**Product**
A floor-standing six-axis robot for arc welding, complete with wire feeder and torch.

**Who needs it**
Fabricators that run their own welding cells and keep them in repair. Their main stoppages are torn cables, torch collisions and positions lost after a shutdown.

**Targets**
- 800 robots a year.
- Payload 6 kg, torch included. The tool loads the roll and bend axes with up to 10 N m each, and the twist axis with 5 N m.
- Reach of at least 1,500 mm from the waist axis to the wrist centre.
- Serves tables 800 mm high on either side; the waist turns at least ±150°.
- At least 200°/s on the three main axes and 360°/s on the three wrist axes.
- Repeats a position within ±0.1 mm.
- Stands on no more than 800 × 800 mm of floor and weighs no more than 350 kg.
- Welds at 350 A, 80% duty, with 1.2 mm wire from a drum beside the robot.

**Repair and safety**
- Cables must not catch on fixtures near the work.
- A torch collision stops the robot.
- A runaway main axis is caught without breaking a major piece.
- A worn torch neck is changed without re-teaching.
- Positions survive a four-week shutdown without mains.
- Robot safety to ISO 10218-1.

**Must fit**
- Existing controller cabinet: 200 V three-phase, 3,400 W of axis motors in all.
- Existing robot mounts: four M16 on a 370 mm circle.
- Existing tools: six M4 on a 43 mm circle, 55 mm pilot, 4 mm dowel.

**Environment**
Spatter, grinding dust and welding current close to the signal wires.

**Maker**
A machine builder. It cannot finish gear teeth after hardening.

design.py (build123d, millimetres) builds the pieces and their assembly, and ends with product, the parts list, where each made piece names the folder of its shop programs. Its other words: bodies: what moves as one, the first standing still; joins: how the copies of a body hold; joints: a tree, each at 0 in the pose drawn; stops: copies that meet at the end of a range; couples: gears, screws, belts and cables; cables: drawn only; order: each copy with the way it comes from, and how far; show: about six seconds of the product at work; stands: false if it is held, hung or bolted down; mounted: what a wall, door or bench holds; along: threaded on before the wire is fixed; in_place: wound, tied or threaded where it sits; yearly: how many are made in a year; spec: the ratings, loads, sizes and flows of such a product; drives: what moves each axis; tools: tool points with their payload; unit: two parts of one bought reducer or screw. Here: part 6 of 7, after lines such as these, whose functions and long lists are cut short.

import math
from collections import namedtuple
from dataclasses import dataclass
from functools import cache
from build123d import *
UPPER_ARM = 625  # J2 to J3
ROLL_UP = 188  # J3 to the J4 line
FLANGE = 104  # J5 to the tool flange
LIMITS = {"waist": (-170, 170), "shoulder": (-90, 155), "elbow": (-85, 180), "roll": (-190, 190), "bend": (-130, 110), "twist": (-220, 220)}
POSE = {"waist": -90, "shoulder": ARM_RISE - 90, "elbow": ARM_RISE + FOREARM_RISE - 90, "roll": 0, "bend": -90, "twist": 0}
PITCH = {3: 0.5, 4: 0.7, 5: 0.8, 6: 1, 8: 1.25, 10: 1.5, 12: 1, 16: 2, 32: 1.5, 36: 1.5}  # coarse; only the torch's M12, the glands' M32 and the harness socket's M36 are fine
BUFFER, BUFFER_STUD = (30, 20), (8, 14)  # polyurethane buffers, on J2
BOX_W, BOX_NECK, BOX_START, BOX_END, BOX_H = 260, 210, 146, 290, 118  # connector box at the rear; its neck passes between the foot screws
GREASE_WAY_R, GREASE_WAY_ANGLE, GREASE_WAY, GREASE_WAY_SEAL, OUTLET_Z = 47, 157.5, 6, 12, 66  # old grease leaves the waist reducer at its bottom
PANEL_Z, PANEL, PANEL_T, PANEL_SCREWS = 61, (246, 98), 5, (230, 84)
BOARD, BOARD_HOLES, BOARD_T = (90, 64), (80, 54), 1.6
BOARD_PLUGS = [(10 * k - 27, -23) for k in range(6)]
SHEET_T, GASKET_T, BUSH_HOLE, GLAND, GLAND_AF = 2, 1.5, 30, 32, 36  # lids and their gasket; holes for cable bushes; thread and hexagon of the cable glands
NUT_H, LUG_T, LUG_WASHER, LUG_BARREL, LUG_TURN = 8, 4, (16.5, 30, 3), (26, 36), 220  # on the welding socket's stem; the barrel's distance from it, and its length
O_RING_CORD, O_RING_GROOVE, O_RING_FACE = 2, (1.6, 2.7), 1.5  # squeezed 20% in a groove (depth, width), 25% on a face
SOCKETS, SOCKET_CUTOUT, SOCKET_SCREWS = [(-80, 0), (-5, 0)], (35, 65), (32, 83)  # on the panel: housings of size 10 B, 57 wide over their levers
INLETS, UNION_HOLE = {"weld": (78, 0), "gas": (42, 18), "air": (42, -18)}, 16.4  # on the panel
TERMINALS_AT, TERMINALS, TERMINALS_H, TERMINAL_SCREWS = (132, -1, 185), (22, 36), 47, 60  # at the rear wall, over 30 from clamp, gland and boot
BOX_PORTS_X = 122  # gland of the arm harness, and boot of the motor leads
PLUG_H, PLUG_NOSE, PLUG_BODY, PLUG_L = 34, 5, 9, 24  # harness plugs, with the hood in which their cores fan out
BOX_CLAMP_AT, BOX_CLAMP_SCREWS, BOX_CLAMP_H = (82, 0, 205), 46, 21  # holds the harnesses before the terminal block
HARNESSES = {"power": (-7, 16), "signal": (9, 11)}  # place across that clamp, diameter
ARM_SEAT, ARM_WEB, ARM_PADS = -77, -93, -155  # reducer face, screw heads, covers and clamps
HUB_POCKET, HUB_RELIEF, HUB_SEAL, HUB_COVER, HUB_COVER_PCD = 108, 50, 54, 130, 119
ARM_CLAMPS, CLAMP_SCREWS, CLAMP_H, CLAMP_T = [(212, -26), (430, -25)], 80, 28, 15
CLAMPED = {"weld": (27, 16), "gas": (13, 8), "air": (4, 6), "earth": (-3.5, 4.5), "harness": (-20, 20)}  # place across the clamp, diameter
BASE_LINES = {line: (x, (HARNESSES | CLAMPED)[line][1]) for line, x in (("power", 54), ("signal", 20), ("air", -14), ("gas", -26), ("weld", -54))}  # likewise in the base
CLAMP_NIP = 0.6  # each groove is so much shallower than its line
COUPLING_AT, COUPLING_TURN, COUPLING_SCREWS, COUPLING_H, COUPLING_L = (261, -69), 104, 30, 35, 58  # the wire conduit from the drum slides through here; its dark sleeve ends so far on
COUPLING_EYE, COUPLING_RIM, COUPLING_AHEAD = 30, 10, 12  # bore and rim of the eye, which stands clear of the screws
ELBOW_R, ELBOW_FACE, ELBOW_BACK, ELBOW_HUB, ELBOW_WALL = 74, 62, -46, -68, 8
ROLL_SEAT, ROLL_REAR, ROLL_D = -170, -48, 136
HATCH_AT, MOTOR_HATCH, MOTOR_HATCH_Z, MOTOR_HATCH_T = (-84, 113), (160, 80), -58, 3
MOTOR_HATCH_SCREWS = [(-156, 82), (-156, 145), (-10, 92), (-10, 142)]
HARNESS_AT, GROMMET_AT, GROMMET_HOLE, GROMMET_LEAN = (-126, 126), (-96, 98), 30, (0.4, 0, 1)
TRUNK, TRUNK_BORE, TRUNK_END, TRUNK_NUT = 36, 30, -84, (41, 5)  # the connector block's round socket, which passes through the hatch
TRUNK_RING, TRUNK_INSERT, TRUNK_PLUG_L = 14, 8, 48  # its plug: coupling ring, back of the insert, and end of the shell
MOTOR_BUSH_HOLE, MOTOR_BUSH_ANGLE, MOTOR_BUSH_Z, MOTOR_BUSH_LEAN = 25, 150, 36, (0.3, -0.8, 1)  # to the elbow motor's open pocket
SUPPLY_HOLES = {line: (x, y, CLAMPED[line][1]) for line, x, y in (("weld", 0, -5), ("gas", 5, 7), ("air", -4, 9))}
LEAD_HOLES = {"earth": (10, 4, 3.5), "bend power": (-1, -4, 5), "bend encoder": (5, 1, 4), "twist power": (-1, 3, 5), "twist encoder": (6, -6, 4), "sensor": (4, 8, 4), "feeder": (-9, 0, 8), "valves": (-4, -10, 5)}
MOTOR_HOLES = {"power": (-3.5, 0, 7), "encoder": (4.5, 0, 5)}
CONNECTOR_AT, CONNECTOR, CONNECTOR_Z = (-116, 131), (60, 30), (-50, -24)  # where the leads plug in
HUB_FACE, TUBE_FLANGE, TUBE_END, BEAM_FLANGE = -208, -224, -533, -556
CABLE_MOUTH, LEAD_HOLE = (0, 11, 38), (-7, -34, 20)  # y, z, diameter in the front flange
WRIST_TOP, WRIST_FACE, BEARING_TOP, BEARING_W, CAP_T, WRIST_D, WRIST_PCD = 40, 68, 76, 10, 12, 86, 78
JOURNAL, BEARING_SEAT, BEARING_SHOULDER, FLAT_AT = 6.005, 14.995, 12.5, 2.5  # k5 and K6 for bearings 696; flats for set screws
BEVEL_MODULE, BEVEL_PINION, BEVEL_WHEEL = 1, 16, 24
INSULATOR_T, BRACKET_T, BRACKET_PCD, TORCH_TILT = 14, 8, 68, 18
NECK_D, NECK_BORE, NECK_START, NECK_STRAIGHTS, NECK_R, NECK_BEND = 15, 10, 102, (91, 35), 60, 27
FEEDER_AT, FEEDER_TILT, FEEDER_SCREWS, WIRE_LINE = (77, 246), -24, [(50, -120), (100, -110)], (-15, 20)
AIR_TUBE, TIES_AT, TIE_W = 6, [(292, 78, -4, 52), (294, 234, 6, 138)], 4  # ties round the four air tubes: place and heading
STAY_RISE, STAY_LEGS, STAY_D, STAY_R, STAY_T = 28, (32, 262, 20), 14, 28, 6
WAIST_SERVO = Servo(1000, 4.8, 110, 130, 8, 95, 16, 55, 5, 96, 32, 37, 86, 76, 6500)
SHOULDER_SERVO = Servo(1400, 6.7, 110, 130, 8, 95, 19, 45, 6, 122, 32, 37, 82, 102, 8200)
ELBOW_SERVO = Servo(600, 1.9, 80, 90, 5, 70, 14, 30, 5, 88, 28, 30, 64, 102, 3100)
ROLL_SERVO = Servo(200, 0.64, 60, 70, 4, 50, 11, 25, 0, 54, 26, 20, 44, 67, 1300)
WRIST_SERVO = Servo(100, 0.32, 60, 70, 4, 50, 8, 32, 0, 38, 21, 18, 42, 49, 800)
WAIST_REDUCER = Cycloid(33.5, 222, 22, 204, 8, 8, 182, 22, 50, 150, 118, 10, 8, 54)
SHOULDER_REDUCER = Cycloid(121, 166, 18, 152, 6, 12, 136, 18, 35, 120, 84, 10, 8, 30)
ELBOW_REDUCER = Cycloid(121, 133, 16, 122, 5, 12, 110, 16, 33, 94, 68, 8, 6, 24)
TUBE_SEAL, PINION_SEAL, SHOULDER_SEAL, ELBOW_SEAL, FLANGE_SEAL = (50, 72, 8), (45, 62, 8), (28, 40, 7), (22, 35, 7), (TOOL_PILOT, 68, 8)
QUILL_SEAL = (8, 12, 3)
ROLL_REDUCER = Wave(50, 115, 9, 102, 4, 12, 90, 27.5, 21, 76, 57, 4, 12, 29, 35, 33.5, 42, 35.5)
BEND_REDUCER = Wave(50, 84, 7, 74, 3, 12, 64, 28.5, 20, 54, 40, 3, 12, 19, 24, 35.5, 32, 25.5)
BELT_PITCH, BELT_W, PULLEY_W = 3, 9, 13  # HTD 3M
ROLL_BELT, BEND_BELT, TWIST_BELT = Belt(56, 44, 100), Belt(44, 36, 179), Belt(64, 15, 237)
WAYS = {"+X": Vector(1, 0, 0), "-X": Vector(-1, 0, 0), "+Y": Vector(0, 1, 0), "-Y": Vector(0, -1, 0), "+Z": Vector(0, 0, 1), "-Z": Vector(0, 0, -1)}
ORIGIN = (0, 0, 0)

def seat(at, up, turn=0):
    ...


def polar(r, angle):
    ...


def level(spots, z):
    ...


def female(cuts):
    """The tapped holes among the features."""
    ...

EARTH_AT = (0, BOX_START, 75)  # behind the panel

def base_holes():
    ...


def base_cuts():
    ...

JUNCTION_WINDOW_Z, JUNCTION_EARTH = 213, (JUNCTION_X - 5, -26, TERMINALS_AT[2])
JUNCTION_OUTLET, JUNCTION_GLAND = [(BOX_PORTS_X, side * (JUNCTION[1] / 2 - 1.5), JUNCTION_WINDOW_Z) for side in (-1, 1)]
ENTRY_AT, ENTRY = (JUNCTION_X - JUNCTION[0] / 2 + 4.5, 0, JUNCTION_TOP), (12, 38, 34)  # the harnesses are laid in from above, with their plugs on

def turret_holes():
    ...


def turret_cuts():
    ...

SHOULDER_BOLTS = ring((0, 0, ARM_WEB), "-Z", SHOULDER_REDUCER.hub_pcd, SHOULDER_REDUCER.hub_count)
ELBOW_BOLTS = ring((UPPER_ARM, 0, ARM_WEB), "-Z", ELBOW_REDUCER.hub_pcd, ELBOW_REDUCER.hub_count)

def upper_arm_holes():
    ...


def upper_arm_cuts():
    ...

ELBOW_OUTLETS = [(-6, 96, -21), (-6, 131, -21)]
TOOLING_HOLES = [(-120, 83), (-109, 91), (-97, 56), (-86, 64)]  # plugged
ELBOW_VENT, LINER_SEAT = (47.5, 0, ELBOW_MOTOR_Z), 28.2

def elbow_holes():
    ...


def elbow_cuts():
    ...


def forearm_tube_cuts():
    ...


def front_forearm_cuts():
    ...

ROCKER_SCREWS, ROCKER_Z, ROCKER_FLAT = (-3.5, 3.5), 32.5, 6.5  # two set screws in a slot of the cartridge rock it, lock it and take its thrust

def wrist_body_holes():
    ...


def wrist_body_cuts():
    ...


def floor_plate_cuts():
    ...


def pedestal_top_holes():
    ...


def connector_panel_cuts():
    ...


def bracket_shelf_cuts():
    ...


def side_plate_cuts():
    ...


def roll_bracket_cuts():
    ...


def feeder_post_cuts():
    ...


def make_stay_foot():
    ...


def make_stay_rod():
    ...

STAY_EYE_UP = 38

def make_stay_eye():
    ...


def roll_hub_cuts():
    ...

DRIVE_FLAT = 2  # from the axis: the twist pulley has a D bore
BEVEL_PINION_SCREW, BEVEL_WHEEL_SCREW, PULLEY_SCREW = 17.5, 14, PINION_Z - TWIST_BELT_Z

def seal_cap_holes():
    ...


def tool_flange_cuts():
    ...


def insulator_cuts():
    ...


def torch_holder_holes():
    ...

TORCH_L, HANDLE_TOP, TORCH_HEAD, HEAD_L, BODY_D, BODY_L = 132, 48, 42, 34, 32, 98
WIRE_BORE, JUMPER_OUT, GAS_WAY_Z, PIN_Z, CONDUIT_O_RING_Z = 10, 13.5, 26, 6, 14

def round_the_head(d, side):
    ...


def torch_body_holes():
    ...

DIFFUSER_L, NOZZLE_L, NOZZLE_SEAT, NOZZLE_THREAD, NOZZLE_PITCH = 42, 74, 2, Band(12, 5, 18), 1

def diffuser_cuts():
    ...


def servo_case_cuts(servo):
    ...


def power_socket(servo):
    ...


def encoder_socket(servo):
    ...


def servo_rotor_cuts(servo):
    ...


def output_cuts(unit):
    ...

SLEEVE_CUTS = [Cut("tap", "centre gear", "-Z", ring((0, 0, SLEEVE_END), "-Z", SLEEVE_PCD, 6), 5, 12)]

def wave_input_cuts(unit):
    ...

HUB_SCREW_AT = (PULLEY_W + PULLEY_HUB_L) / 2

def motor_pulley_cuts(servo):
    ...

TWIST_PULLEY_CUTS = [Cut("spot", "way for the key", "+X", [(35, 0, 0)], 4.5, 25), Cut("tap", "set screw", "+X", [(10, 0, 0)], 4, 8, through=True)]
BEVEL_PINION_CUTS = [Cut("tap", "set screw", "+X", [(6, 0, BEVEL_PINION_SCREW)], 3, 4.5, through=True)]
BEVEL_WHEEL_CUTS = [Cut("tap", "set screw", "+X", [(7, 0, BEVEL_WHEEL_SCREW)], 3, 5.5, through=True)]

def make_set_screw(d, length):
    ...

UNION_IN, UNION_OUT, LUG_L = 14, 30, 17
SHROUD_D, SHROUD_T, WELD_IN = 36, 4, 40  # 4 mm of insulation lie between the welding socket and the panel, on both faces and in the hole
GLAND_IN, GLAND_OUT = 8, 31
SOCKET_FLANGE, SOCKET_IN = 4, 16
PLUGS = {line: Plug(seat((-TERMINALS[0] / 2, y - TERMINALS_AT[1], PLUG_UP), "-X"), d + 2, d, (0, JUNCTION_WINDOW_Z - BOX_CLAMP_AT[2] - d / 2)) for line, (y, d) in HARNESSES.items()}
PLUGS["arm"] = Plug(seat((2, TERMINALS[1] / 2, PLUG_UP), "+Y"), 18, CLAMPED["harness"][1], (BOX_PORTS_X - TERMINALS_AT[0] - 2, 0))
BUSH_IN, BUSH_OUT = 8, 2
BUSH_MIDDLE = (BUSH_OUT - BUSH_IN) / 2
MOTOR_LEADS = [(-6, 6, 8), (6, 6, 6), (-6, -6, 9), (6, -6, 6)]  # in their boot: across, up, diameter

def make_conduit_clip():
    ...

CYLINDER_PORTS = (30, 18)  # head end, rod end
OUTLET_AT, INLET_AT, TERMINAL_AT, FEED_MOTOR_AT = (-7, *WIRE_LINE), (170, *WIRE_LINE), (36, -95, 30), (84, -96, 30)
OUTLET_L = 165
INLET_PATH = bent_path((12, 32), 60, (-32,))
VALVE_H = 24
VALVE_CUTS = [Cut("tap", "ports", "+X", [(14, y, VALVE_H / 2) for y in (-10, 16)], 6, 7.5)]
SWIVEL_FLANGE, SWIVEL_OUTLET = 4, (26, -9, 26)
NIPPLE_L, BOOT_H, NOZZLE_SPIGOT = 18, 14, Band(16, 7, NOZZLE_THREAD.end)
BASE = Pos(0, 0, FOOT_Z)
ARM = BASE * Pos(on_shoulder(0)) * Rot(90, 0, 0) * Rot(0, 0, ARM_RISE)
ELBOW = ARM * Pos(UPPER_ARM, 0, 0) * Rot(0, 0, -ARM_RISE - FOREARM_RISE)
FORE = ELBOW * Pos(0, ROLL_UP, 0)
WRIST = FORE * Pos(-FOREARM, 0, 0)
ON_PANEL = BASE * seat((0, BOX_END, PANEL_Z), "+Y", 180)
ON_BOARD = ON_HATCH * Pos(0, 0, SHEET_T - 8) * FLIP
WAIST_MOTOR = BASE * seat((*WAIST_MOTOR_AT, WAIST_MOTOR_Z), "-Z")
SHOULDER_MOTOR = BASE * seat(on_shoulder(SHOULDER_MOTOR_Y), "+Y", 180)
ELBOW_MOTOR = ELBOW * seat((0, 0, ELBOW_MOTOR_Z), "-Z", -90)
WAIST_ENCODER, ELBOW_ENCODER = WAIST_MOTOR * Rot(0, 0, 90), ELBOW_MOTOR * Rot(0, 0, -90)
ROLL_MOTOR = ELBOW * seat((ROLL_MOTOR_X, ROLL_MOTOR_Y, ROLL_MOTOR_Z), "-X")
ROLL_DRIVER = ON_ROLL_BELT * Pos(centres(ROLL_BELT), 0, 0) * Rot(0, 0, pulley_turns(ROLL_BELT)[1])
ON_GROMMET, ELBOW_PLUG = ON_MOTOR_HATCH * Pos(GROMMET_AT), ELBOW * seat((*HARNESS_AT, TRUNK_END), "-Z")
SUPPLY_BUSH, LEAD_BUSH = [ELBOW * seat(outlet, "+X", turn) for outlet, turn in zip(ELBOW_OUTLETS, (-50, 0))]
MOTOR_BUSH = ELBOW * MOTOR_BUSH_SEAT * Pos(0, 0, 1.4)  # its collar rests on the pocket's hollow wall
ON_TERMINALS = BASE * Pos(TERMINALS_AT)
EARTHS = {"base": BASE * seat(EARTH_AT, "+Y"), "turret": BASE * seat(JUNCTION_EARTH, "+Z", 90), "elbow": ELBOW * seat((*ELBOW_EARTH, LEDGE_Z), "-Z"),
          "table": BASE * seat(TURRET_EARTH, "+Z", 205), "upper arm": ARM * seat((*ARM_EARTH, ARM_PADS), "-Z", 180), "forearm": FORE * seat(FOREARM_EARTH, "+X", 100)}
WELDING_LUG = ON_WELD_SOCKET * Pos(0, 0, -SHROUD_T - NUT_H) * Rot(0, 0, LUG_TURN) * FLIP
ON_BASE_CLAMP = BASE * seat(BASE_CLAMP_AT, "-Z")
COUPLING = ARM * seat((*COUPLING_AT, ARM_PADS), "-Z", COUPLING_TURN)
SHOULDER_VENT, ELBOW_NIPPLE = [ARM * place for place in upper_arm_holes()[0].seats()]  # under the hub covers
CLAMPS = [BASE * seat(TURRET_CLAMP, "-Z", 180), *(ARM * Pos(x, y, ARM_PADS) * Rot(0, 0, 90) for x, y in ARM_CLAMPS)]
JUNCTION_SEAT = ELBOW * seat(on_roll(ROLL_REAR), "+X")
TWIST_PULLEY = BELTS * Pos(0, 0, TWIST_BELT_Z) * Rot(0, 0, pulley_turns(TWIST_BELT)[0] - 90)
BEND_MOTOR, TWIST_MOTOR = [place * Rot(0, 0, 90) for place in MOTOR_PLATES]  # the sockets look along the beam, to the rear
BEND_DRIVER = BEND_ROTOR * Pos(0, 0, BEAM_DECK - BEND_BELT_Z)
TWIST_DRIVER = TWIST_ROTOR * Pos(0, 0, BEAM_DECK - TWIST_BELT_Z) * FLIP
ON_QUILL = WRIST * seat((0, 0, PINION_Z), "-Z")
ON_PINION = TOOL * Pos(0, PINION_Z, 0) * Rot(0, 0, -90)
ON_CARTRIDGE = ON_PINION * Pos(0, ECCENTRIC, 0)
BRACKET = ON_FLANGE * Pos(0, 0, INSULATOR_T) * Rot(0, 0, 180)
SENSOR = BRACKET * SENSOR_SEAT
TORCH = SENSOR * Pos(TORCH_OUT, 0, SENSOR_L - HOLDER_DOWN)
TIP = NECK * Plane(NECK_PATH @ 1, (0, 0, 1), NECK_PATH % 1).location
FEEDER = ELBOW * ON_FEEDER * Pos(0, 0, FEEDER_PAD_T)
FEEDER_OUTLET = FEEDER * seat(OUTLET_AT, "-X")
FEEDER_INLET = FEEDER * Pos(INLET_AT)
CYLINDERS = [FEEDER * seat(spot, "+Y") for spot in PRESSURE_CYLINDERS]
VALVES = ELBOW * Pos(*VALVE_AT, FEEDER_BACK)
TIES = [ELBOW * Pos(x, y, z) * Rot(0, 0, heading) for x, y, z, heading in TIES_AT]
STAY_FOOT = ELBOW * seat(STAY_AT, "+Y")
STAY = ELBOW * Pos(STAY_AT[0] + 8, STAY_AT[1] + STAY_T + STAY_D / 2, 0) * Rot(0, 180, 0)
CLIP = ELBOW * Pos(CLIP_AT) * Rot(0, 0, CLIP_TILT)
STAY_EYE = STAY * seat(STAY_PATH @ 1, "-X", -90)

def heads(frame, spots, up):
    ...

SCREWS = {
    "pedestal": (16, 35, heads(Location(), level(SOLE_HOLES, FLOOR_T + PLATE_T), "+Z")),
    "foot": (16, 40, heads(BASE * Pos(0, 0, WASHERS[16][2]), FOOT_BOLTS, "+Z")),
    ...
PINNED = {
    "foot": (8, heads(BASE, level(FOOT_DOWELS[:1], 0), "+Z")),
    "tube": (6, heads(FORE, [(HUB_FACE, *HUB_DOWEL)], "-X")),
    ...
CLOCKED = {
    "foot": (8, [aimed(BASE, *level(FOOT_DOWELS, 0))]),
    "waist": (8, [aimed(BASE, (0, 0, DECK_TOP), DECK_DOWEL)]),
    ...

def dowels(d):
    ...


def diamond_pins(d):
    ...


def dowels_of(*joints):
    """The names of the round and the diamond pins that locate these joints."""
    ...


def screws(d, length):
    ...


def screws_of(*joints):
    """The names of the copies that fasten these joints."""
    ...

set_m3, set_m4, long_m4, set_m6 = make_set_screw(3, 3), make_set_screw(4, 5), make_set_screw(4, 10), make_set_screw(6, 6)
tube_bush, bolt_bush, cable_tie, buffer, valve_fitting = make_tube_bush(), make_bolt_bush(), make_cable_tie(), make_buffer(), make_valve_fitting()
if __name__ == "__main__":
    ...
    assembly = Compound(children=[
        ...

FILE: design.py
        *[place * cable_tie for place in TIES],  # Cable tie
        STAY_FOOT * make_stay_foot(),  # Stay foot-1
        STAY * make_stay_rod(),  # Stay rod-1
        STAY_EYE * make_stay_eye(),  # Stay eye-1
        CLIP * make_conduit_clip(),  # Conduit clip-1
        ON_QUILL * seat((FLAT_AT + 3, 0, BEVEL_PINION_SCREW), "+X") * set_m3,  # Set screw M3-1
        ON_PINION * seat((FLAT_AT + 3, 0, BEVEL_WHEEL_SCREW), "+X") * set_m3,  # Set screw M3-2
        ROLL_DRIVER * seat((ROLL_SERVO.shaft / 2 + 4.5, 0, HUB_SCREW_AT), "+X") * set_m4,  # Set screw M4-1
        BEND_DRIVER * seat((WRIST_SERVO.shaft / 2 + 4.5, 0, HUB_SCREW_AT), "+X") * set_m4,  # Set screw M4-2
        TWIST_DRIVER * seat((WRIST_SERVO.shaft / 2 + 4.5, 0, HUB_SCREW_AT), "+X") * set_m4,  # Set screw M4-3
        TWIST_PULLEY * seat((DRIVE_FLAT + 5, 0, 0), "+X") * set_m4,  # Set screw M4-4
        TORCH * seat((0.5 - TORCH_HEAD / 2, 0, GAS_WAY_Z), "-X") * set_m4,  # Set screw M4-5
        *[ON_CARTRIDGE * seat((ROCKER_FLAT + 10, y, ROCKER_Z), "+X") * long_m4 for y in ROCKER_SCREWS],  # Cartridge screw
        TORCH * seat(round_the_head(TORCH_HEAD - 2, "+Y"), "+Y") * make_set_screw(4, 16),  # Conduit screw-1
        *[place * set_m6 for place in heads(ELBOW, [ELBOW_VENT, *level(TOOLING_HOLES, ELBOW_FACE)], "+Z") + [SHOULDER_VENT]],  # Set screw M6
        *dowels(4),  # Dowel 4
        *dowels(6),  # Dowel 6
        *dowels(8),  # Dowel 8
        *diamond_pins(8),  # Diamond pin
        *diamond_pins(4),  # Diamond pin 4
        *screws(3, 5),  # Screw M3x5
        *screws(3, 6),  # Screw M3x6
        *screws(3, 12),  # Screw M3x12
        *screws(3, 16),  # Screw M3x16
        *screws(3, 20),  # Screw M3x20
        *screws(3, 30),  # Screw M3x30
        *screws(3, 35),  # Screw M3x35
        *screws(4, 8),  # Screw M4x8
        *screws(4, 10),  # Screw M4x10
        *screws(4, 12),  # Screw M4x12
        *screws(4, 14),  # Screw M4x14
        *screws(4, 16),  # Screw M4x16
        *screws(4, 20),  # Screw M4x20
        *screws(4, 30),  # Screw M4x30
        *screws(4, 40),  # Screw M4x40
        *screws(5, 10),  # Screw M5x10
        *screws(5, 12),  # Screw M5x12
        *screws(5, 16),  # Screw M5x16
        *screws(5, 20),  # Screw M5x20
        *screws(5, 25),  # Screw M5x25
        *screws(5, 30),  # Screw M5x30
        *screws(5, 35),  # Screw M5x35
        *screws(5, 40),  # Screw M5x40
        *screws(6, 8),  # Screw M6x8
        *screws(6, 16),  # Screw M6x16
        *screws(6, 25),  # Screw M6x25
        *screws(6, 30),  # Screw M6x30
        *screws(6, 35),  # Screw M6x35
        *screws(8, 20),  # Screw M8x20
        *screws(8, 25),  # Screw M8x25
        *screws(8, 30),  # Screw M8x30
        *screws(8, 35),  # Screw M8x35
        *screws(10, 35),  # Screw M10x35
        *screws(16, 35),  # Screw M16x35
        *screws(16, 40),  # Screw M16x40
    ])


# ======== The product

WHITE, GREY, BEIGE, BLACK, PLATE_GREY = "#cfd1c6 paint", "#54565f paint", "#b3b09c paint", "#18191c paint", "#77757a paint"


def point(frame, at=ORIGIN):
    return [round(v, 4) for v in (frame * Pos(at)).position]


def way(frame, toward="+Z"):
    return [round(v, 7) for v in (frame * Pos(WAYS[toward] if isinstance(toward, str) else Vector(toward).normalized())).position - frame.position]


def made(name, material, finish, cuts=(), outside=()):
    return {name: {"folder": name.lower().replace(" ", "_"), "material": material, "finish": finish, "threads": [*female(cuts), *outside]}}


def bought(name, sold_as, material, finish, grams, threads=()):
    return {name: {"bought": sold_as, "material": material, "finish": finish, "grams": grams, "threads": list(threads)}}


def male(d, start, end, pitch=None, along="+Z"):
    return [{"male": True, "d": d, "pitch": pitch or PITCH[d], "from": tuple(WAYS[along] * start), "to": tuple(WAYS[along] * end)}]


def nut_thread(d, pitch, start, end):
    return [{"male": False, "d": d, "pitch": pitch, "from": [0, 0, start], "to": [0, 0, end]}]


def servo_pieces(name, servo, cap=BLACK):
    sold_as = f"AC servo motor 200 V {servo.watts} W, {servo.torque} N m, 5000 rpm at most, flange {servo.square}, shaft {servo.shaft} x {servo.shaft_l}, with 24 V spring brake and absolute encoder"
    return (bought(f"{name} motor case", sold_as, "aluminium", BLACK, 0.58 * servo.grams, female(servo_case_cuts(servo)))
            | bought(f"{name} motor rotor", sold_as, "steel", "bright steel", 0.24 * servo.grams, female(servo_rotor_cuts(servo)))
            | bought(f"{name} motor brake", sold_as, "steel", cap, 0.14 * servo.grams)
            | bought(f"{name} motor encoder", sold_as, "aluminium", cap, 0.04 * servo.grams))


def reducer_pieces(name, sold_as, unit, grams, input_cuts=()):
    return (bought(f"{name} reducer case", sold_as, "alloy steel", "grey steel", grams[0])
            | bought(f"{name} reducer carrier", sold_as, "bearing steel", "bright steel", grams[1], female(output_cuts(unit)))
            | bought(f"{name} reducer input", sold_as, "alloy steel", "bright steel", grams[2], female(input_cuts)))


def belt_pieces(name, belt, servo, grams, cuts=()):
    return (bought(f"{name} belt", f"endless timing belt HTD {belt.teeth * BELT_PITCH}-3M-{BELT_W}, glass cord, {belt.teeth} teeth", "rubber", "black rubber", grams[0])
            | bought(f"{name} pulley", f"timing pulley HTD 3M, {belt.driven} teeth, {BELT_W} mm belt, no hub, bored and drilled to order", "aluminium 6061", "aluminium", grams[1], female(cuts))
            | bought(f"{name} motor pulley", f"timing pulley HTD 3M, {belt.driver} teeth, {BELT_W} mm belt, bore {servo.shaft}", "aluminium 6061", "aluminium", grams[2], female(motor_pulley_cuts(servo))))


def seal(name, sizes, grams, compound="nbr"):
    return bought(name, f"rotary shaft seal {' x '.join(map(str, sizes))}, type A, {compound}", "rubber", "black rubber", grams)


def one(*pieces):
    return [f"{piece}-1" for piece in pieces]


def several(piece, count):
    return [f"{piece}-{k + 1}" for k in range(count)]


def stator(name, k=1):
    return [f"{name} motor {part}-{k}" for part in ("case", "brake", "encoder")]


def motor(name, k=1):
    return [*stator(name, k), f"{name} motor rotor-{k}"]


def reducer(name):
    return one(*(f"{name} reducer {part}" for part in ("case", "carrier", "input")))


def bearing(k):
    return [f"Bearing inner ring-{k}", f"Bearing outer ring-{k}"]


def hinge(name, on, moves, frame, toward="+Z"):
    joint = {"name": name, "type": "hinge", "on": on, "moves": moves, "at": point(frame), "axis": way(frame, toward)}
    return joint | ({"range": [round(limit - POSE[name], 1) for limit in LIMITS[name]]} if name in LIMITS else {})


def put(copies, frame=None, side="+Z", travel=60):
    return {"put": copies} | ({"from": way(frame, side), "travel": travel} if frame else {})


def fasten(joint):
    _, length, places = SCREWS[joint]
    return put(screws_of(joint), places[0], "+Z", length + 3)


def one_by_one(copies, places, travel):
    return [put([copy], place, travel=travel) for copy, place in zip(copies, places)]


def pin(joint):
    return put(dowels_of(joint), (PINNED | CLOCKED)[joint][1][0], travel=25)


def put_by(copies, frame, *moves):
    """Along several straight moves in that frame, from its place outward."""
    return {"put": copies, "path": [point(Location(ORIGIN, frame.orientation), move) for move in moves]}


def earth(name):
    """The toothed washer bites the bare casting, under the lug."""
    return [f"{piece}-{list(EARTHS).index(name) + 1}" for piece in ("Lock washer", "Earth lug")] + screws_of(f"{name} earth")


def earthed(name):
    return one_by_one(earth(name), 3 * [EARTHS[name]], 15)


def stop(name):
    return one(f"{name} pin", f"{name} cap")


def group(name, *steps):
    return {"group": name, "steps": list(steps)}


def wound(belt):
    # An endless belt is slipped over its pulleys while the motor is slid in, and then tensioned
    return {"put": one(belt), "in_place": "wound"}


def via(body, frame, *stations):
    """Stations of a cable on one body: (place, heading) in that frame."""
    return [[body, point(frame, at), way(frame, heading)] for at, heading in stations]


def cable(d, finish, *runs):
    return {"d": d, "finish": finish, "through": [station for run in runs for station in run]}


def into(body, frame, socket, heading="+Y"):
    return via(body, frame, (socket, heading))


def off_the_panel(at, inside):
    return via("base", ON_PANEL, ((*at, PANEL_T - inside), "-Z"))


def up_the_waist(line, in_tube, *bow):
    """Through the base's clamp, in a slack bow over the cable floor, and up the cable tube. The lines are laid straight at the waist's zero, and twist between that clamp and the turret's: torsion cable, for 360 degrees a metre."""
    (x, d), place = BASE_LINES[line], Vector(in_tube)
    low, middle, high = [place.rotate(Axis.Z, -share * POSE["waist"]) + Vector(0, 0, z) for share, z in ((1, 64), (0.5, 115), (0, 166))]
    return (via("base", ON_BASE_CLAMP, *[((x, side * CLAMP_T / 2, (CLAMP_NIP - d) / 2), "+Y") for side in (-1, 1)])
            + via("base", BASE, *bow, (low, "+Z"), (middle, high - low + Vector(0, 0, -30))) + via("turret", BASE, (high, "+Z")))


def on_plug(line, heading="-Z"):
    return into("turret", ON_TERMINALS * PLUGS[line].seat, (*PLUGS[line].tail, PLUG_L), heading)


def into_the_box(line, *arch):
    """In an arch from the tube, through the rubber entry and the harness clamp to its plug."""
    y, d = HARNESSES[line]
    return via("turret", BASE, *arch, ((ENTRY_AT[0] - ENTRY[0], y, BOX_CLAMP_AT[2] + d / 2), "+X")) + on_plug(line)


def in_clamp(line, k):
    q, d = CLAMPED[line]
    return via("upper arm" if k else "turret", CLAMPS[k], *[((q, y if k else -y, (CLAMP_NIP - d) / 2), "-Y" if k else "+Y") for y in (14, -14)])


def round_the_shoulder(line, out=55):
    """In a loop round the shoulder's axis, long enough for its whole range, to the arm's first clamp."""
    q = CLAMPED[line][0]
    return via("turret", ARM, ((-60 - q, -76, ARM_PADS - out), (0.1, 1, 0))) + via("upper arm", ARM, ((55, 22 + q, ARM_PADS - out), (1, 0, 0.15))) + in_clamp(line, 1)

def round_the_elbow(line, out):
    """From the arm's second clamp in such a loop round the elbow's axis, toward the motor hatch."""
    q = CLAMPED[line][0]
    return in_clamp(line, 2) + via("upper arm", ARM, ((UPPER_ARM - 20, q - 34, ARM_PADS - 34), "+X")) + via("elbow", ARM, ((UPPER_ARM + 66 - q, 50, ARM_PADS - out), (0.1, 1, 0.1)))


def in_bush(frame, hole):
    return via("elbow", frame, *[((*hole[:2], z), "+Z") for z in (-BUSH_IN, BUSH_OUT)])


def across_the_elbow(line, out, *inside):
    """In by the hatch's grommet, and out at the rear by the lower bush."""
    hole = SUPPLY_HOLES[line]
    return round_the_elbow(line, out) + into("elbow", ON_GROMMET, (*hole[:2], MOTOR_HATCH_T / 2), GROMMET_LEAN) + via("elbow", ELBOW, *inside) + in_bush(SUPPLY_BUSH, hole)


def to_the_elbow_motor(lead, x):
    """From the connector block through the bush into the motor's pocket."""
    middle = Vector(*MOTOR_HOLES[lead][:2], BUSH_MIDDLE)
    return via("elbow", ELBOW, ((x, CONNECTOR_SIDE, -30), "-Y")) + via("elbow", MOTOR_BUSH, *[(middle + Vector(MOTOR_BUSH_LEAN) * s, MOTOR_BUSH_LEAN) for s in (-3, 3)])


def coiled(r, start):
    """One open turn in the forearm tube, which pays out as the wrist bends and takes the roll's twist."""
    return via("forearm", FORE, *[((-280 - 48 * k, *polar(share * r, start + 90 * k)), (-31, *polar(share * r, start + 90 * (k + 1)))) for k, share in enumerate((0.6, 0.9, 1, 0.9, 0.6))])


def on_lug(body, name, heading="-X"):
    return into(body, EARTHS[name], (LUG_L, 0, 3.9), heading)


def through_the_roll(y, z):
    return via("elbow", ELBOW, ((ROLL_REAR + 19, ROLL_UP + y, z), "-X")) + via("forearm", FORE, ((HUB_FACE - 10, y, z), "-X"))


def out_of_the_elbow(lead):
    """From the connector block along the far wall, and out at the rear by its hole in the upper bush."""
    (_, y0, z0), (y, z, _) = ELBOW_OUTLETS[1], LEAD_HOLES[lead]
    return via("elbow", ELBOW, ((CONNECTOR_END, y0 + y, z0 + z - 14), "+X"), ((-44, y0 + y + 3, z0 + z - 4), (1, 0, 0.25))) + in_bush(LEAD_BUSH, LEAD_HOLES[lead])


def to_the_forearm(lead, angle, *turn):
    """Out of the elbow, round into the power junction, and through the roll bore at this angle beside the torch cable."""
    y, z = polar(10, angle)
    return out_of_the_elbow(lead) + via("elbow", ELBOW, *turn, ((-2, ROLL_UP + y, z), "-X")) + through_the_roll(y, z)


def to_a_wrist_motor(place, socket, *stations):
    return via("forearm", FORE, *stations) + into("forearm", place, Vector(socket(WRIST_SERVO)) + Vector(7, 3.5, 0), "-X")


def out_of_the_box(k, *stations):
    """From the turret's terminal block through the boot on the motors' side."""
    x, z, _ = MOTOR_LEADS[k]
    return via("turret", BASE, *[((x0 + x, y, JUNCTION_WINDOW_Z + z), "-Y") for x0, y in ((TERMINALS_AT[0], TERMINALS_AT[1] - TERMINALS[1] / 2), (BOX_PORTS_X, JUNCTION_OUTLET[1] + 3), (BOX_PORTS_X, -72))], *stations)


def air_tube(outlet, cylinder):
    """Each outlet of the valve block feeds the same end of both cylinders: the first their heads, to press the rolls, the second their rod ends, to lift them."""
    start, port = VALVE_CUTS[0].spots[outlet][1], CYLINDER_PORTS[outlet]
    y, z = AIR_TUBE * (outlet - 0.5), AIR_TUBE * (cylinder - 0.5)
    behind = [] if cylinder else via("elbow", FEEDER, ((116, 64 + port, 2), (-1, -0.1, 0.1)))
    return cable(AIR_TUBE, RUBBER, into("elbow", VALVES, (40, start, VALVE_H / 2 + z), "+X"), *[into("elbow", tie, (0, y, z), "+X") for tie in TIES], behind, into("elbow", CYLINDERS[cylinder], (20, 0, port), "-X"))


TWIST_BEARING_UNIT = "crossed roller bearing 45 x 70 x 10, split outer ring, 11.3 kN"
NEEDLE_BEARING_UNIT = "drawn cup needle bearing HK0810, 8 x 12 x 10"
RUBBER, EARTH_WIRE = "black rubber", "#9db52e plastic"
SHOULDER_WASHERS, ELBOW_WASHERS = several("Washer M10", len(SHOULDER_BOLTS)), several("Washer M8", len(ELBOW_BOLTS))
FEEDER_WASHERS = several("Washer M8", len(ELBOW_BOLTS) + len(FEEDER_SCREWS))[len(ELBOW_BOLTS):]
HATCH_WASHERS = several("Hatch washer", len(MOTOR_HATCH_SCREWS))
FOREARM_WASHERS, NEEDLES = several("Washer M6", 12), one("Needle bearing cup", "Needle bearing needles")
TERMINAL_FACE = TERMINALS_AT[0] - TERMINALS[0] / 2
CONNECTOR_END, CONNECTOR_SIDE = CONNECTOR_AT[0] + CONNECTOR[0] / 2, HARNESS_AT[1] - TRUNK / 2 - 2

# Rails, all from the controller's cabinet, which holds their fuses, through the panel at the base's rear:
#   200 V three-phase from six servo amplifiers, on panel socket 1 (40 A contacts), power harness to the turret's terminal block, arm harness (59 cores) to the elbow's connector block.
#     Peak currents: J1 18 A and J2 25 A on 2.5 mm2, J3 12 A on 1.5 mm2, J4 5 A, J5 and J6 3 A on 0.5 mm2.
#     An earth core runs to each motor's case, and to a screw of its own in the castings of base, turret, upper arm, elbow and forearm.
#   24 V 4 A from the safety unit's brake relay, in the same leads, to all six brakes; 24 V 0.5 A from the I/O board to the valve block.
#   5 V 1 A and six serial pairs for the encoders, on panel socket 2, signal harness; 3.6 V from the battery board joins it at that socket.
#   42 V 4 A from the feeder's driver, and its encoder pair, in the arm harness and the feeder lead.
#   Welding current, 36 V 350 A at 80% duty: welding socket, lug, welding cable (70 mm2), power junction, torch cable, swivel, jumper, torch body, neck, diffuser, contact tip; back by the work's lead.
#     It is insulated from the robot all the way, and so is the wire, which runs outside in plastic from the drum to the torch; the feeder stands on an insulating pad, with its screws in bushes.
#   The shock sensor's normally closed contact lies in the cabinet's stop chain, with its stop buttons; opening it cuts the drives and sets the brakes.
CABLES = [
    # power and signal harness to the turret's terminal block
    cable(HARNESSES["power"][1], RUBBER, off_the_panel(SOCKETS[0], SOCKET_IN), up_the_waist("power", (-2, -11), ((54, 108, 29), (0.5, -1, -0.4)), ((78, 34, 14), (-0.3, -1, 0)), ((37, -1, 21), (-1, -0.2, 0.5))),
          into_the_box("power", ((14, -9, 202), (1, 0.1, 0.8)))),
    cable(HARNESSES["signal"][1], RUBBER, off_the_panel(SOCKETS[1], SOCKET_IN), up_the_waist("signal", (10, 1), ((38, 115, 44), (1, -0.7, 0.3)), ((69, 40, 25), (-0.5, -1, -0.9)), ((18, 9, 17), (-1, -0.2, 0.7))),
          into_the_box("signal", ((21, 5, 202), (1, 0.2, 0.9)))),
    # earth to base, turret and elbow, across the shoulder to the upper arm, and through the roll bore to the forearm
    cable(3.5, EARTH_WIRE, via("base", ON_PANEL, ((SOCKETS[0][0], 20, PANEL_T - SOCKET_IN), "-Z")), via("base", BASE, ((60, BOX_START + 44, EARTH_AT[2]), "-Y")), on_lug("base", "base")),
    cable(3.5, EARTH_WIRE, via("turret", BASE, ((TERMINAL_FACE, 8, TERMINALS_AT[2] + 5), "-X")), on_lug("turret", "turret")),
    cable(3.5, EARTH_WIRE, via("elbow", ELBOW, ((-119, CONNECTOR_SIDE, -45), (-0.6, -1, 0))), on_lug("elbow", "elbow")),
    cable(CLAMPED["earth"][1], EARTH_WIRE, on_lug("turret", "table", "+X"), in_clamp("earth", 0), round_the_shoulder("earth"), on_lug("upper arm", "upper arm")),
    cable(3.5, EARTH_WIRE, to_the_forearm("earth", 245, ((28, 161, -18), (0.1, 1, 0.1))), via("forearm", FORE, ((-368, 2, 11), (-1, -0.2, 0.6)), ((-468, -25, -21), (-1, -0.2, 0.2))), on_lug("forearm", "forearm")),
    # six leads from the battery board to the signal socket
    *[cable(2.5, RUBBER, via("base", ON_BOARD, ((x, y + 1, BOARD_T + 7), "+Z")), into("base", ON_PANEL, (SOCKETS[1][0] - x / 2, 16, PANEL_T - SOCKET_IN), "+Z")) for x, y in BOARD_PLUGS],
    # J1 and J2: power with brake, and encoder
    cable(8, RUBBER, out_of_the_box(0, ((79, -111, 239), (-1, 0, 0.8)), ((56, -60, 273), (0.2, 1, 0.1)), ((30, 27, 283), (-1, 0.1, 0.2))), into("turret", WAIST_MOTOR, power_socket(WAIST_SERVO))),
    cable(6, RUBBER, out_of_the_box(1, ((87, -109, 243), (-1, 0.1, 0.7)), ((54, -69, 288), (-0.2, 1, 0.8)), ((47, -32, 335), (-0.1, -0.1, 1))),
          into("turret", WAIST_ENCODER, Vector(encoder_socket(WAIST_SERVO)) + Vector(2 - WAIST_SERVO.cap / 2, 5, 0), "+X")),
    cable(9, RUBBER, out_of_the_box(2, ((81, -112, 225), (-1, -0.1, 0.8)), ((50, -64, 260), (-0.1, 1, 0.1)), ((9, -16, 253), (-1, 0.1, 0)), ((-75, -31, 242), (-1, -0.8, -0.2))), into("turret", SHOULDER_MOTOR, power_socket(SHOULDER_SERVO))),
    cable(6, RUBBER, out_of_the_box(3, ((50, -139.7, 242), (-1, 0, 0.2)), ((-40, -139.7, 244), (-1, 0, -0.1)), ((-105, -165, 246), (-1, -0.7, 0.4))), into("turret", SHOULDER_MOTOR, encoder_socket(SHOULDER_SERVO))),
    # arm harness, welding cable, gas hose and air hose, along the far side of the upper arm
    cable(CLAMPED["harness"][1], RUBBER, on_plug("arm", "+Z"), into("turret", BASE, (BOX_PORTS_X, 110, JUNCTION_WINDOW_Z)), round_the_shoulder("harness", 85),
          round_the_elbow("harness", 110), via("elbow", ELBOW_PLUG, *[((0, 0, z), "-Z") for z in (TRUNK_PLUG_L + GLAND_OUT, TRUNK_INSERT)])),
    cable(16, RUBBER, into("base", WELDING_LUG, (LUG_BARREL[0], 0, LUG_BARREL[1]), "+Z"), up_the_waist("weld", (-11, 2), ((-57, 105, 34), (-0.4, -1, -0.3)), ((-68, 36, 16), (0.4, -1, -0.2)), ((-23, -4, 23), (1, -0.4, 0.7))),
          via("turret", BASE, ((-6, 19, 206), (0.1, 1, 0.9))), in_clamp("weld", 0), round_the_shoulder("weld", 42), across_the_elbow("weld", 24, ((-48, 91, -25), (0.9, 0, 0.1))),
          via("elbow", ELBOW, ((32, 107, -26), (1, 1, -0.1)), ((46, 141, -29), (0, 1, -0.1)), ((31, 176, -32), (-1, 1, 0))), into("elbow", JUNCTION_SEAT, (2, -32, 44), "-Z")),
    cable(8, RUBBER, off_the_panel(INLETS["gas"], UNION_IN), up_the_waist("gas", (6, 11), ((-26, 90, 42), (-0.7, -1, -0.5)), ((-59, 49, 13), (0, -0.9, -0.2)), ((-21, 9, 19), (1, -0.3, 0.9))),
          via("turret", BASE, ((12, 21, 210), (0, 1, 1))), in_clamp("gas", 0), round_the_shoulder("gas"), across_the_elbow("gas", 20, ((-41, 108, -27), (0.9, -0.1, 0.4))),
          via("elbow", ELBOW, ((36, 98, -7), (1, -0.6, 0.4))), into("elbow", VALVES, (-14, 10, 12), "+X")),
    cable(6, RUBBER, off_the_panel(INLETS["air"], UNION_IN), up_the_waist("air", (1, 3), ((-60, 122, 22), (-0.5, -1, 0.2)), ((-47, 54, 14), (0.3, -0.9, 0.2)), ((-13, 8, 11), (1, -0.6, 0.5))),
          via("turret", BASE, ((6, 21, 202), (0.5, 1, 0.8))), in_clamp("air", 0), round_the_shoulder("air"), across_the_elbow("air", 40, ((-75, 105, -33), (0.9, 0, 0.4)), ((-36, 101, -19), (0.8, -0.2, 0.5))),
          via("elbow", ELBOW, ((40, 81, -8), (0.8, -0.7, 0.1))), into("elbow", VALVES, (-14, -2, 12), "+X")),
    # gas from its valve to the power junction
    cable(8, RUBBER, via("elbow", VALVES, ((-14, -14, 14), "-X")), via("elbow", ELBOW, ((70, 10, 60), (-1, 1, 0)), ((41, 48, 72), (-0.4, 1, 0.3)), ((37, 58, 78), (-0.3, 1, 0.8))), into("elbow", JUNCTION_SEAT, (10, 6, 46), "-Z")),
    # J3 and J4: power with brake, and encoder
    cable(7, RUBBER, to_the_elbow_motor("power", -126), into("elbow", ELBOW_MOTOR, Vector(power_socket(ELBOW_SERVO)) + Vector(0, 5, 13), "-Z")),
    cable(5, RUBBER, to_the_elbow_motor("encoder", -138), via("elbow", ELBOW, ((-49, 2, 57), (-0.2, -1, 0.9)), ((-53, -18, 81), (0, -0.6, 1))),
          into("elbow", ELBOW_ENCODER, Vector(encoder_socket(ELBOW_SERVO)) + Vector(ELBOW_SERVO.cap / 2 - 2, 4, 0), "-X")),
    cable(5, RUBBER, via("elbow", ELBOW, ((-100, 142, CONNECTOR_Z[1]), (0, 0.3, 1)), ((-76, 172, 48), (1, -0.5, 0.6)), ((-56, 151, 51), (0.5, -1, -0.2))),
          into("elbow", ROLL_MOTOR, Vector(power_socket(ROLL_SERVO)) + Vector(7, 3.5, 0), "-X")),
    cable(4, RUBBER, via("elbow", ELBOW, ((-92, 142, CONNECTOR_Z[1]), (0, 0.3, 1)), ((-87, 160, 35), (0.2, 0.1, 1)), ((-52, 135, 84), (1, -1, -0.1))), into("elbow", ROLL_MOTOR, Vector(encoder_socket(ROLL_SERVO)) + Vector(0, 0, 4))),
    # J5 and J6 likewise, and the shock sensor, through the roll bore
    cable(5, RUBBER, to_the_forearm("bend power", 190, ((42, 156, -18), (0, 1, 0.3))),
          to_a_wrist_motor(BEND_MOTOR, power_socket, ((-366, -7, -2), (-1, 0.1, 0.1)), ((-532, -9, -35), "-X"), ((-587, -22, -39), (-1, -0.3, -0.2)))),
    cable(4, RUBBER, to_the_forearm("bend encoder", 135, ((26, 160, -4), (0, 1, 0.6))),
          to_a_wrist_motor(BEND_MOTOR, encoder_socket, ((-344, -4, 6), (-1, 0.1, 0.3)), ((-534, -12, -29), "-X"), ((-613, -21, -36), (-1, -0.1, 0)))),
    cable(5, RUBBER, to_the_forearm("twist power", 161, ((28, 156, -11), (0, 1, 0.5))),
          to_a_wrist_motor(TWIST_MOTOR, power_socket, ((-386, 24, -19), (-1, 0, 0)), ((-521, -3, -28), "-X"), ((-531, -3, -29), (-1, -0.1, -0.1)))),
    cable(4, RUBBER, to_the_forearm("twist encoder", 219, ((35, 158, -19), (0, 1, 0.4))),
          to_a_wrist_motor(TWIST_MOTOR, encoder_socket, ((-371, 1, 0), (-1, 0, 0)), ((-531, -8, -31), "-X"), ((-552, -9, -31), (-1, 0, -0.1)))),
    cable(4, RUBBER, to_the_forearm("sensor", 111, ((40, 158, -2), (0, 1, 0.5))), coiled(24, 180),
          via("forearm", FORE, ((TUBE_END, -12, 11), "-X"), ((-580, -12, 11), "-X"), ((-775, 46, 6), (-1, 0.15, 0))), via("wrist", WRIST, ((8.5, -WRIST_TOP + 6, 3), "-Y"), ((8.5, -60, 3), "-Y")),
          via("flange", WRIST, ((8.5, -FLANGE - INSULATOR_T - BRACKET_T, 3), "-Y"))),
    cable(4, RUBBER, via("flange", BRACKET, ((10, 4, BRACKET_T + 42), "+Z")), via("flange", SENSOR, ((-49, 4, 66), (1, 0, -0.2))), into("flange", SENSOR, (-36, 4, 50), "-Z")),
    # feeder motor and valves
    cable(8, RUBBER, out_of_the_elbow("feeder"), via("elbow", ELBOW, ((27, 132, -3), (0.6, 0.8, 1))), into("elbow", FEEDER, (-6, -83, 16))),
    cable(5, RUBBER, out_of_the_elbow("valves"), via("elbow", ELBOW, ((36, 118, -37), (1, -0.4, -0.2)), ((101, 95, -31), (0.9, -0.3, 0.3))), into("elbow", VALVES, (0, 35, 14), "-Y")),
    # lead that keeps the feeder's roll frame at the wire's voltage, so that no current passes the rolls
    cable(9, RUBBER, via("elbow", JUNCTION_SEAT, ((0, 22, 30), (-0.4, 1, 0))),
          via("elbow", ELBOW, ((10, 120, 62), (0.2, -1, 0)), ((60, 38, 66), (1, -0.8, 0)), ((146, 14, 62), (1, 0.4, 0)), ((165, 108, 88), (-0.5, 1, 0.1)), ((111, 167, 87), (-1, 0.1, -0.2))),
          into("elbow", FEEDER, Vector(TERMINAL_AT) + Vector(0, 6, 44), (-0.4, -1, -0.2))),
    # air tubes to the feeder's pressure cylinders
    *[air_tube(outlet, cylinder) for outlet in (0, 1) for cylinder in (0, 1)],
    # torch cable, 70 mm2 with the gas inside, and its jumper to the torch body
    cable(16, RUBBER, through_the_roll(3, 0), coiled(20, 0), via("forearm", FORE, ((TUBE_END, 3, CABLE_MOUTH[1]), (-1, 0.05, 0)), ((-640, 24, 9), (-1, 0.3, 0)), ((-790, 61, 5), (-1, 0.03, 0))),
          via("wrist", WRIST, ((-2.5, -WRIST_TOP + 8, 0), "-Y"), ((-2.5, -60, 0), "-Y")), via("flange", WRIST, ((-2.5, -FLANGE - INSULATOR_T - BRACKET_T, 0), "-Y"))),
    cable(16, RUBBER, via("flange", BRACKET, (Vector(SWIVEL_OUTLET) + Vector(0, 0, BRACKET_T), (1, -0.9, -0.2))), via("flange", TORCH, ((-62, -46, -14), (1, -0.3, -0.7)), ((-12, -31, -41), (1, 0.8, 0))),
          into("flange", TORCH, (JUMPER_OUT, 0, -NIPPLE_L), (0.2, 0.5, 1))),
    # wire: the drum's conduit, drawn from the eye on the upper arm, in one wide red loop to the feeder; green conduit from the feeder to the torch, and its liner on to the contact tip
    cable(12, "black plastic", via("upper arm", COUPLING, *[((x, 0, COUPLING_H), "+X") for x in (COUPLING_AHEAD, COUPLING_L)])),
    cable(10, "#c8505a plastic", into("upper arm", COUPLING, (COUPLING_L, 0, COUPLING_H), "+X"), via("upper arm", ARM, ((292, -305, -169), (1, -1, 0.3)), ((519, -352, -89), (1, 0.2, 0.5))),
          via("elbow", ELBOW, ((298, -30, 12), (0.2, 1, 0.2))), into("elbow", FEEDER_INLET, INLET_PATH @ 1, -(INLET_PATH % 1))),
    cable(10, "#2f4a2c plastic", via("elbow", FEEDER_OUTLET, ((0, 0, OUTLET_L), "+Z")), via("elbow", CLIP, ((12, 0, 0), "-X"), ((-12, 0, 0), "-X")), via("elbow", STAY_EYE, ((0, STAY_EYE_UP - 8, STAY_T / 2), (0, 0.33, -1))),
          via("elbow", ELBOW, ((-830, 410, 10), (-1, -0.42, 0))), into("flange", TORCH, (0, 0, -NIPPLE_L), (0.12, 0, 1))),
    cable(4, "steel", via("flange", TORCH, ((0, 0, -NIPPLE_L), "+Z"), ((0, 0, NECK_START + NECK_STRAIGHTS[0]), "+Z")), via("flange", TIP, ((0, 0, -NECK_STRAIGHTS[1]), "+Z"), ((0, 0, DIFFUSER_L - 8), "+Z"))),
]

product = {
    "name": "Six-axis arc welding robot",
    "yearly": 800,
    "pieces": (
        made("Floor plate", "mild steel S235", PLATE_GREY, floor_plate_cuts())
        | made("Pedestal sole", "mild steel S235", PLATE_GREY)
        | made("Pedestal column", "mild steel S235", BEIGE)
        | made("Pedestal top", "mild steel S235", BEIGE, pedestal_top_holes())
        | made("Base", "ductile iron", GREY, base_holes() + base_cuts())
        | made("Cable tube", "steel C45", "blackened steel")
        | made("Tube bush", "acetal (POM)", "black plastic")
        | made("Connector panel", "mild steel S235", GREY, connector_panel_cuts())
        | made("Battery hatch", "steel DC01", GREY)
        | made("Battery board", "FR4", "green plastic")
        | made("Centre gear", "alloy steel 42CrMo4", "steel")
        | made("Waist pinion", "case-hardening steel 16MnCr5", "steel")
        | made("Turret", "ductile iron", GREY, turret_cuts() + turret_holes())
        | made("Junction lid", "steel DC01", "#9aa0a6 paint")
        | made("Lid gasket", "rubber NBR", RUBBER)
        | made("Harness clamp", "acetal (POM)", "black plastic")
        | made("Lifting bracket", "mild steel S235", GREY)
        | made("Bracket shelf", "mild steel S235", GREY, bracket_shelf_cuts())
        | made("Upper arm", "aluminium A356", WHITE, upper_arm_holes() + upper_arm_cuts())
        | made("Hub cover", "aluminium 5052-H32", WHITE)
        | made("Cable clamp", "acetal (POM)", "black plastic")
        | made("Elbow housing", "aluminium A356", WHITE, elbow_holes() + elbow_cuts())
        | made("Elbow striker", "mild steel S235", "blackened steel")
        | made("Lead cover", "aluminium A356", WHITE)
        | made("Side plate", "aluminium 5052-H32", WHITE, side_plate_cuts())
        | made("Motor hatch", "aluminium 5052-H32", WHITE)
        | made("Roll bracket", "mild steel S235", "zinc steel", roll_bracket_cuts())
        | made("Roll liner", "stainless steel 304", "stainless steel")
        | made("Liner bush", "acetal (POM)", "black plastic")
        | made("Roll hub", "aluminium 6061-T6", WHITE, roll_hub_cuts())
        | made("Forearm tube", "aluminium A356", WHITE, forearm_tube_cuts())
        | made("Front forearm", "aluminium A356", WHITE, front_forearm_cuts())
        | made("Cable guide", "structural steel S355", "#a5794a paint")
        | made("Belt cover", "aluminium A356", WHITE)
        | made("Motor plate", "steel DC01", "zinc steel")
        | made("Wrist body", "aluminium A356", WHITE, wrist_body_cuts() + wrist_body_holes())
        | made("Pilot ring", "steel C45", "blackened steel")
        | made("Quill", "steel C45", "steel")
        | made("Cross shaft", "alloy steel 42CrMo4", "steel")
        | made("Twist pinion", "case-hardening steel 16MnCr5", "steel")
        | made("Pinion cartridge", "steel C45", "steel")
        | made("Twist gear", "alloy steel 42CrMo4", "steel")
        | made("Bearing housing", "aluminium 6061-T6", WHITE)
        | made("Seal cap", "aluminium 6061-T6", WHITE, seal_cap_holes())
        | made("Tool flange", "alloy steel 42CrMo4", "blackened steel", tool_flange_cuts())
        | made("Cable sleeve", "acetal (POM)", "black plastic")
        | made("Insulator", "phenolic laminate", "#4c4844 plastic", insulator_cuts())
        | made("Torch bracket", "aluminium 5052-H32", "#4c4844 paint")
        | made("Torch holder", "aluminium 6061-T6", BLACK, torch_holder_holes())
        | made("Torch handle", "phenolic laminate", "black plastic")
        | made("Torch body", "brass C360", "brass", torch_body_holes())
        | made("Neck plug", "brass C360", "brass")
        | made("Torch neck", "copper", "copper")
        | made("Diffuser", "copper", "copper", diffuser_cuts(), male(*NOZZLE_THREAD, NOZZLE_PITCH))
        | made("Feeder arm", "mild steel S235", "#8d887e paint")
        | made("Feeder post", "mild steel S235", "#24272e paint", feeder_post_cuts())
        | made("Stay foot", "mild steel S235", BLACK)
        | made("Stay rod", "structural steel S355", BLACK)
        | made("Stay eye", "mild steel S235", BEIGE)
        | made("Stop post", "alloy steel 42CrMo4", "blackened steel")
        | made("Cable floor", "acetal (POM)", "black plastic")
        | made("Base clamp", "acetal (POM)", "black plastic")
        | made("Hatch gasket", "rubber NBR", RUBBER)
        | made("Feeder pad", "PC V0", "#3f7f68 plastic")
        | servo_pieces("Waist", WAIST_SERVO)
        | servo_pieces("Shoulder", SHOULDER_SERVO)
        | servo_pieces("Elbow", ELBOW_SERVO, "#85888f paint")
        | servo_pieces("Roll", ROLL_SERVO)
        | servo_pieces("Wrist", WRIST_SERVO)
        | reducer_pieces("Waist", "hollow cycloidal reducer with main bearings, size 50, 33.5 to 1, 490 N m", WAIST_REDUCER, (6000, 7700, 900), SLEEVE_CUTS)
        | reducer_pieces("Shoulder", "cycloidal reducer with main bearings and input gear, size 60, 121 to 1, 600 N m", SHOULDER_REDUCER, (2900, 4600, 170))
        | reducer_pieces("Elbow", "cycloidal reducer with main bearings and input gear, size 25, 121 to 1, 245 N m", ELBOW_REDUCER, (1400, 2400, 80))
        | reducer_pieces("Roll", "strain wave reducer, hollow unit 25 with pilot, 50 to 1, 39 N m, bore 29", ROLL_REDUCER, (1250, 470, 140), wave_input_cuts(ROLL_REDUCER))

        | reducer_pieces("Bend", "strain wave reducer, hollow unit 17 with pilot, 50 to 1, 16 N m, bore 19", BEND_REDUCER, (680, 200, 120), wave_input_cuts(BEND_REDUCER))
        | belt_pieces("Roll", ROLL_BELT, ROLL_SERVO, (7, 42, 48))
        | belt_pieces("Bend", BEND_BELT, WRIST_SERVO, (12, 28, 33))
        | belt_pieces("Twist", TWIST_BELT, WRIST_SERVO, (16, 96, 8), TWIST_PULLEY_CUTS)
        | bought("Bevel pinion", f"stock bevel gear, module {BEVEL_MODULE}, {BEVEL_PINION} teeth, hardened, bore 6", "steel", "blackened steel", 9, female(BEVEL_PINION_CUTS))
        | bought("Bevel wheel", f"stock bevel gear, module {BEVEL_MODULE}, {BEVEL_WHEEL} teeth, hardened, bore 6", "steel", "blackened steel", 16, female(BEVEL_WHEEL_CUTS))
        | bought("Twist bearing outer ring", TWIST_BEARING_UNIT, "bearing steel", "ground steel", 98)
        | bought("Twist bearing inner ring", TWIST_BEARING_UNIT, "bearing steel", "ground steel", 72)
        | bought("Needle bearing cup", NEEDLE_BEARING_UNIT, "case-hardened sheet steel", "bright steel", 1.65)
        | bought("Needle bearing needles", NEEDLE_BEARING_UNIT, "bearing steel 100Cr6 needles in a steel cage", "bright steel", 1.35)
        | bought("Stop cap", "polyurethane bumper cap 26 x 22 for a pin of 16, 90 Shore A", "TPU", "#cfd1c6 plastic", 9)
        | bought("Waist stop cap", "polyurethane bumper cap 25 x 22 for a pin of 20, 90 Shore A", "TPU", RUBBER, 6)
        | bought("Waist stop pin", "hardened dowel pin 20 m6 x 45, ISO 8734", "hardened steel", "bright steel", 110)
        | bought("Diamond pin", "diamond dowel pin 8 x 20, shank p6, head 7.96, hardened and ground", "hardened steel", "bright steel", 7)
        | bought("Diamond pin 4", "diamond dowel pin 4 x 10, shank p6, head 3.96, hardened and ground", "hardened steel", "bright steel", 0.8)
        | bought("Buffer", "polyurethane stop buffer 30 x 20, stud M8, 90 Shore A", "TPU", RUBBER, 30, male(BUFFER_STUD[0], -BUFFER_STUD[1], 0))
        | seal("Tube seal", TUBE_SEAL, 27) | seal("Pinion seal", PINION_SEAL, 21, "fkm") | seal("Shoulder seal", SHOULDER_SEAL, 10, "fkm") | seal("Elbow seal", ELBOW_SEAL, 8, "fkm") | seal("Flange seal", FLANGE_SEAL, 18)
        | seal("Quill seal", QUILL_SEAL, 0.4)
        | bought("Housing O-ring", "nitrile O-ring, cord 1.5, bore 68, laid in an egg-shaped groove", "rubber", RUBBER, 0.5)
        | {f"{name} O-ring": {"bought": f"ORING {outside - 2 * O_RING_CORD}x{O_RING_CORD}"}
           for name, outside in (("Waist", WAIST_REDUCER.body), ("Shoulder", SHOULDER_REDUCER.body), ("Elbow", ELBOW_REDUCER.body), ("Carrier", HUB_SEAL), ("Outlet", GREASE_WAY_SEAL))}
        | bought("Bonded seal M5", "bonded seal M5, 5.7 x 10 x 1, nitrile", "steel", "zinc steel", 0.4)
        | bought("Bonded seal M6", "bonded seal M6, 6.7 x 11 x 1, nitrile", "steel", "zinc steel", 0.4)
        | bought("Setting ring", "precision spacer ring 6.1 x 8 x 3, graded in steps of 0.02", "steel", "bright steel", 0.5)
        | bought("Floor anchor", "sleeve anchor M12 with nut and washer", "zinc steel", "zinc steel", 110)  # drawn without what is in the concrete
        | bought("Grease nipple", "grease nipple M6, DIN 71412 A, straight", "zinc steel", "zinc steel", 3, male(6, -5.5, 0))
        | bought("Pinion washer", "shaft end washer 5.3 x 25 x 2", "steel", "zinc steel", 7)  # bedded in sealant, it closes the keyway
        | bought("Panel socket", "heavy-duty rectangular panel socket, size 10 B, modular inserts, keyed, 400 V 40 A", "aluminium", "#aeb4ba paint", 190)
        | bought("Welding socket", "welding cable panel socket 400 A, M16 stem", "brass", "brass", 110, male(16, -WELD_IN, 0, 1.5))
        | bought("Socket shroud", "insulating shroud and keyed shoulder bush, sold for the welding socket", "bakelite", "black plastic", 26)
        | bought("Socket washer", "insulating cup washer, sold for the welding socket", "bakelite", "black plastic", 4)
        | bought("Welding lug", "angled crimp cable lug M16, 90 degrees, 70 mm2", "copper", "tin", 60)
        | bought("Lug washer", "conical contact washer for M16, 16.5 x 30 x 3", "steel", "zinc steel", 11)  # drawn pressed flat
        | bought("Hose union", "bulkhead union M16, bore 5", "brass", "brass", 60, male(16, -UNION_IN, 0, 1.5))
        | bought("Cable gland", "brass cable gland M32 x 1.5, cable 14 to 21 mm, IP68", "brass", "nickel", 130, male(GLAND, -GLAND_IN, 0))
        | bought("Socket nut", "connector jam nut M36x1.5", "brass", "nickel", 18, nut_thread(TRUNK, PITCH[TRUNK], 0, TRUNK_NUT[1]))
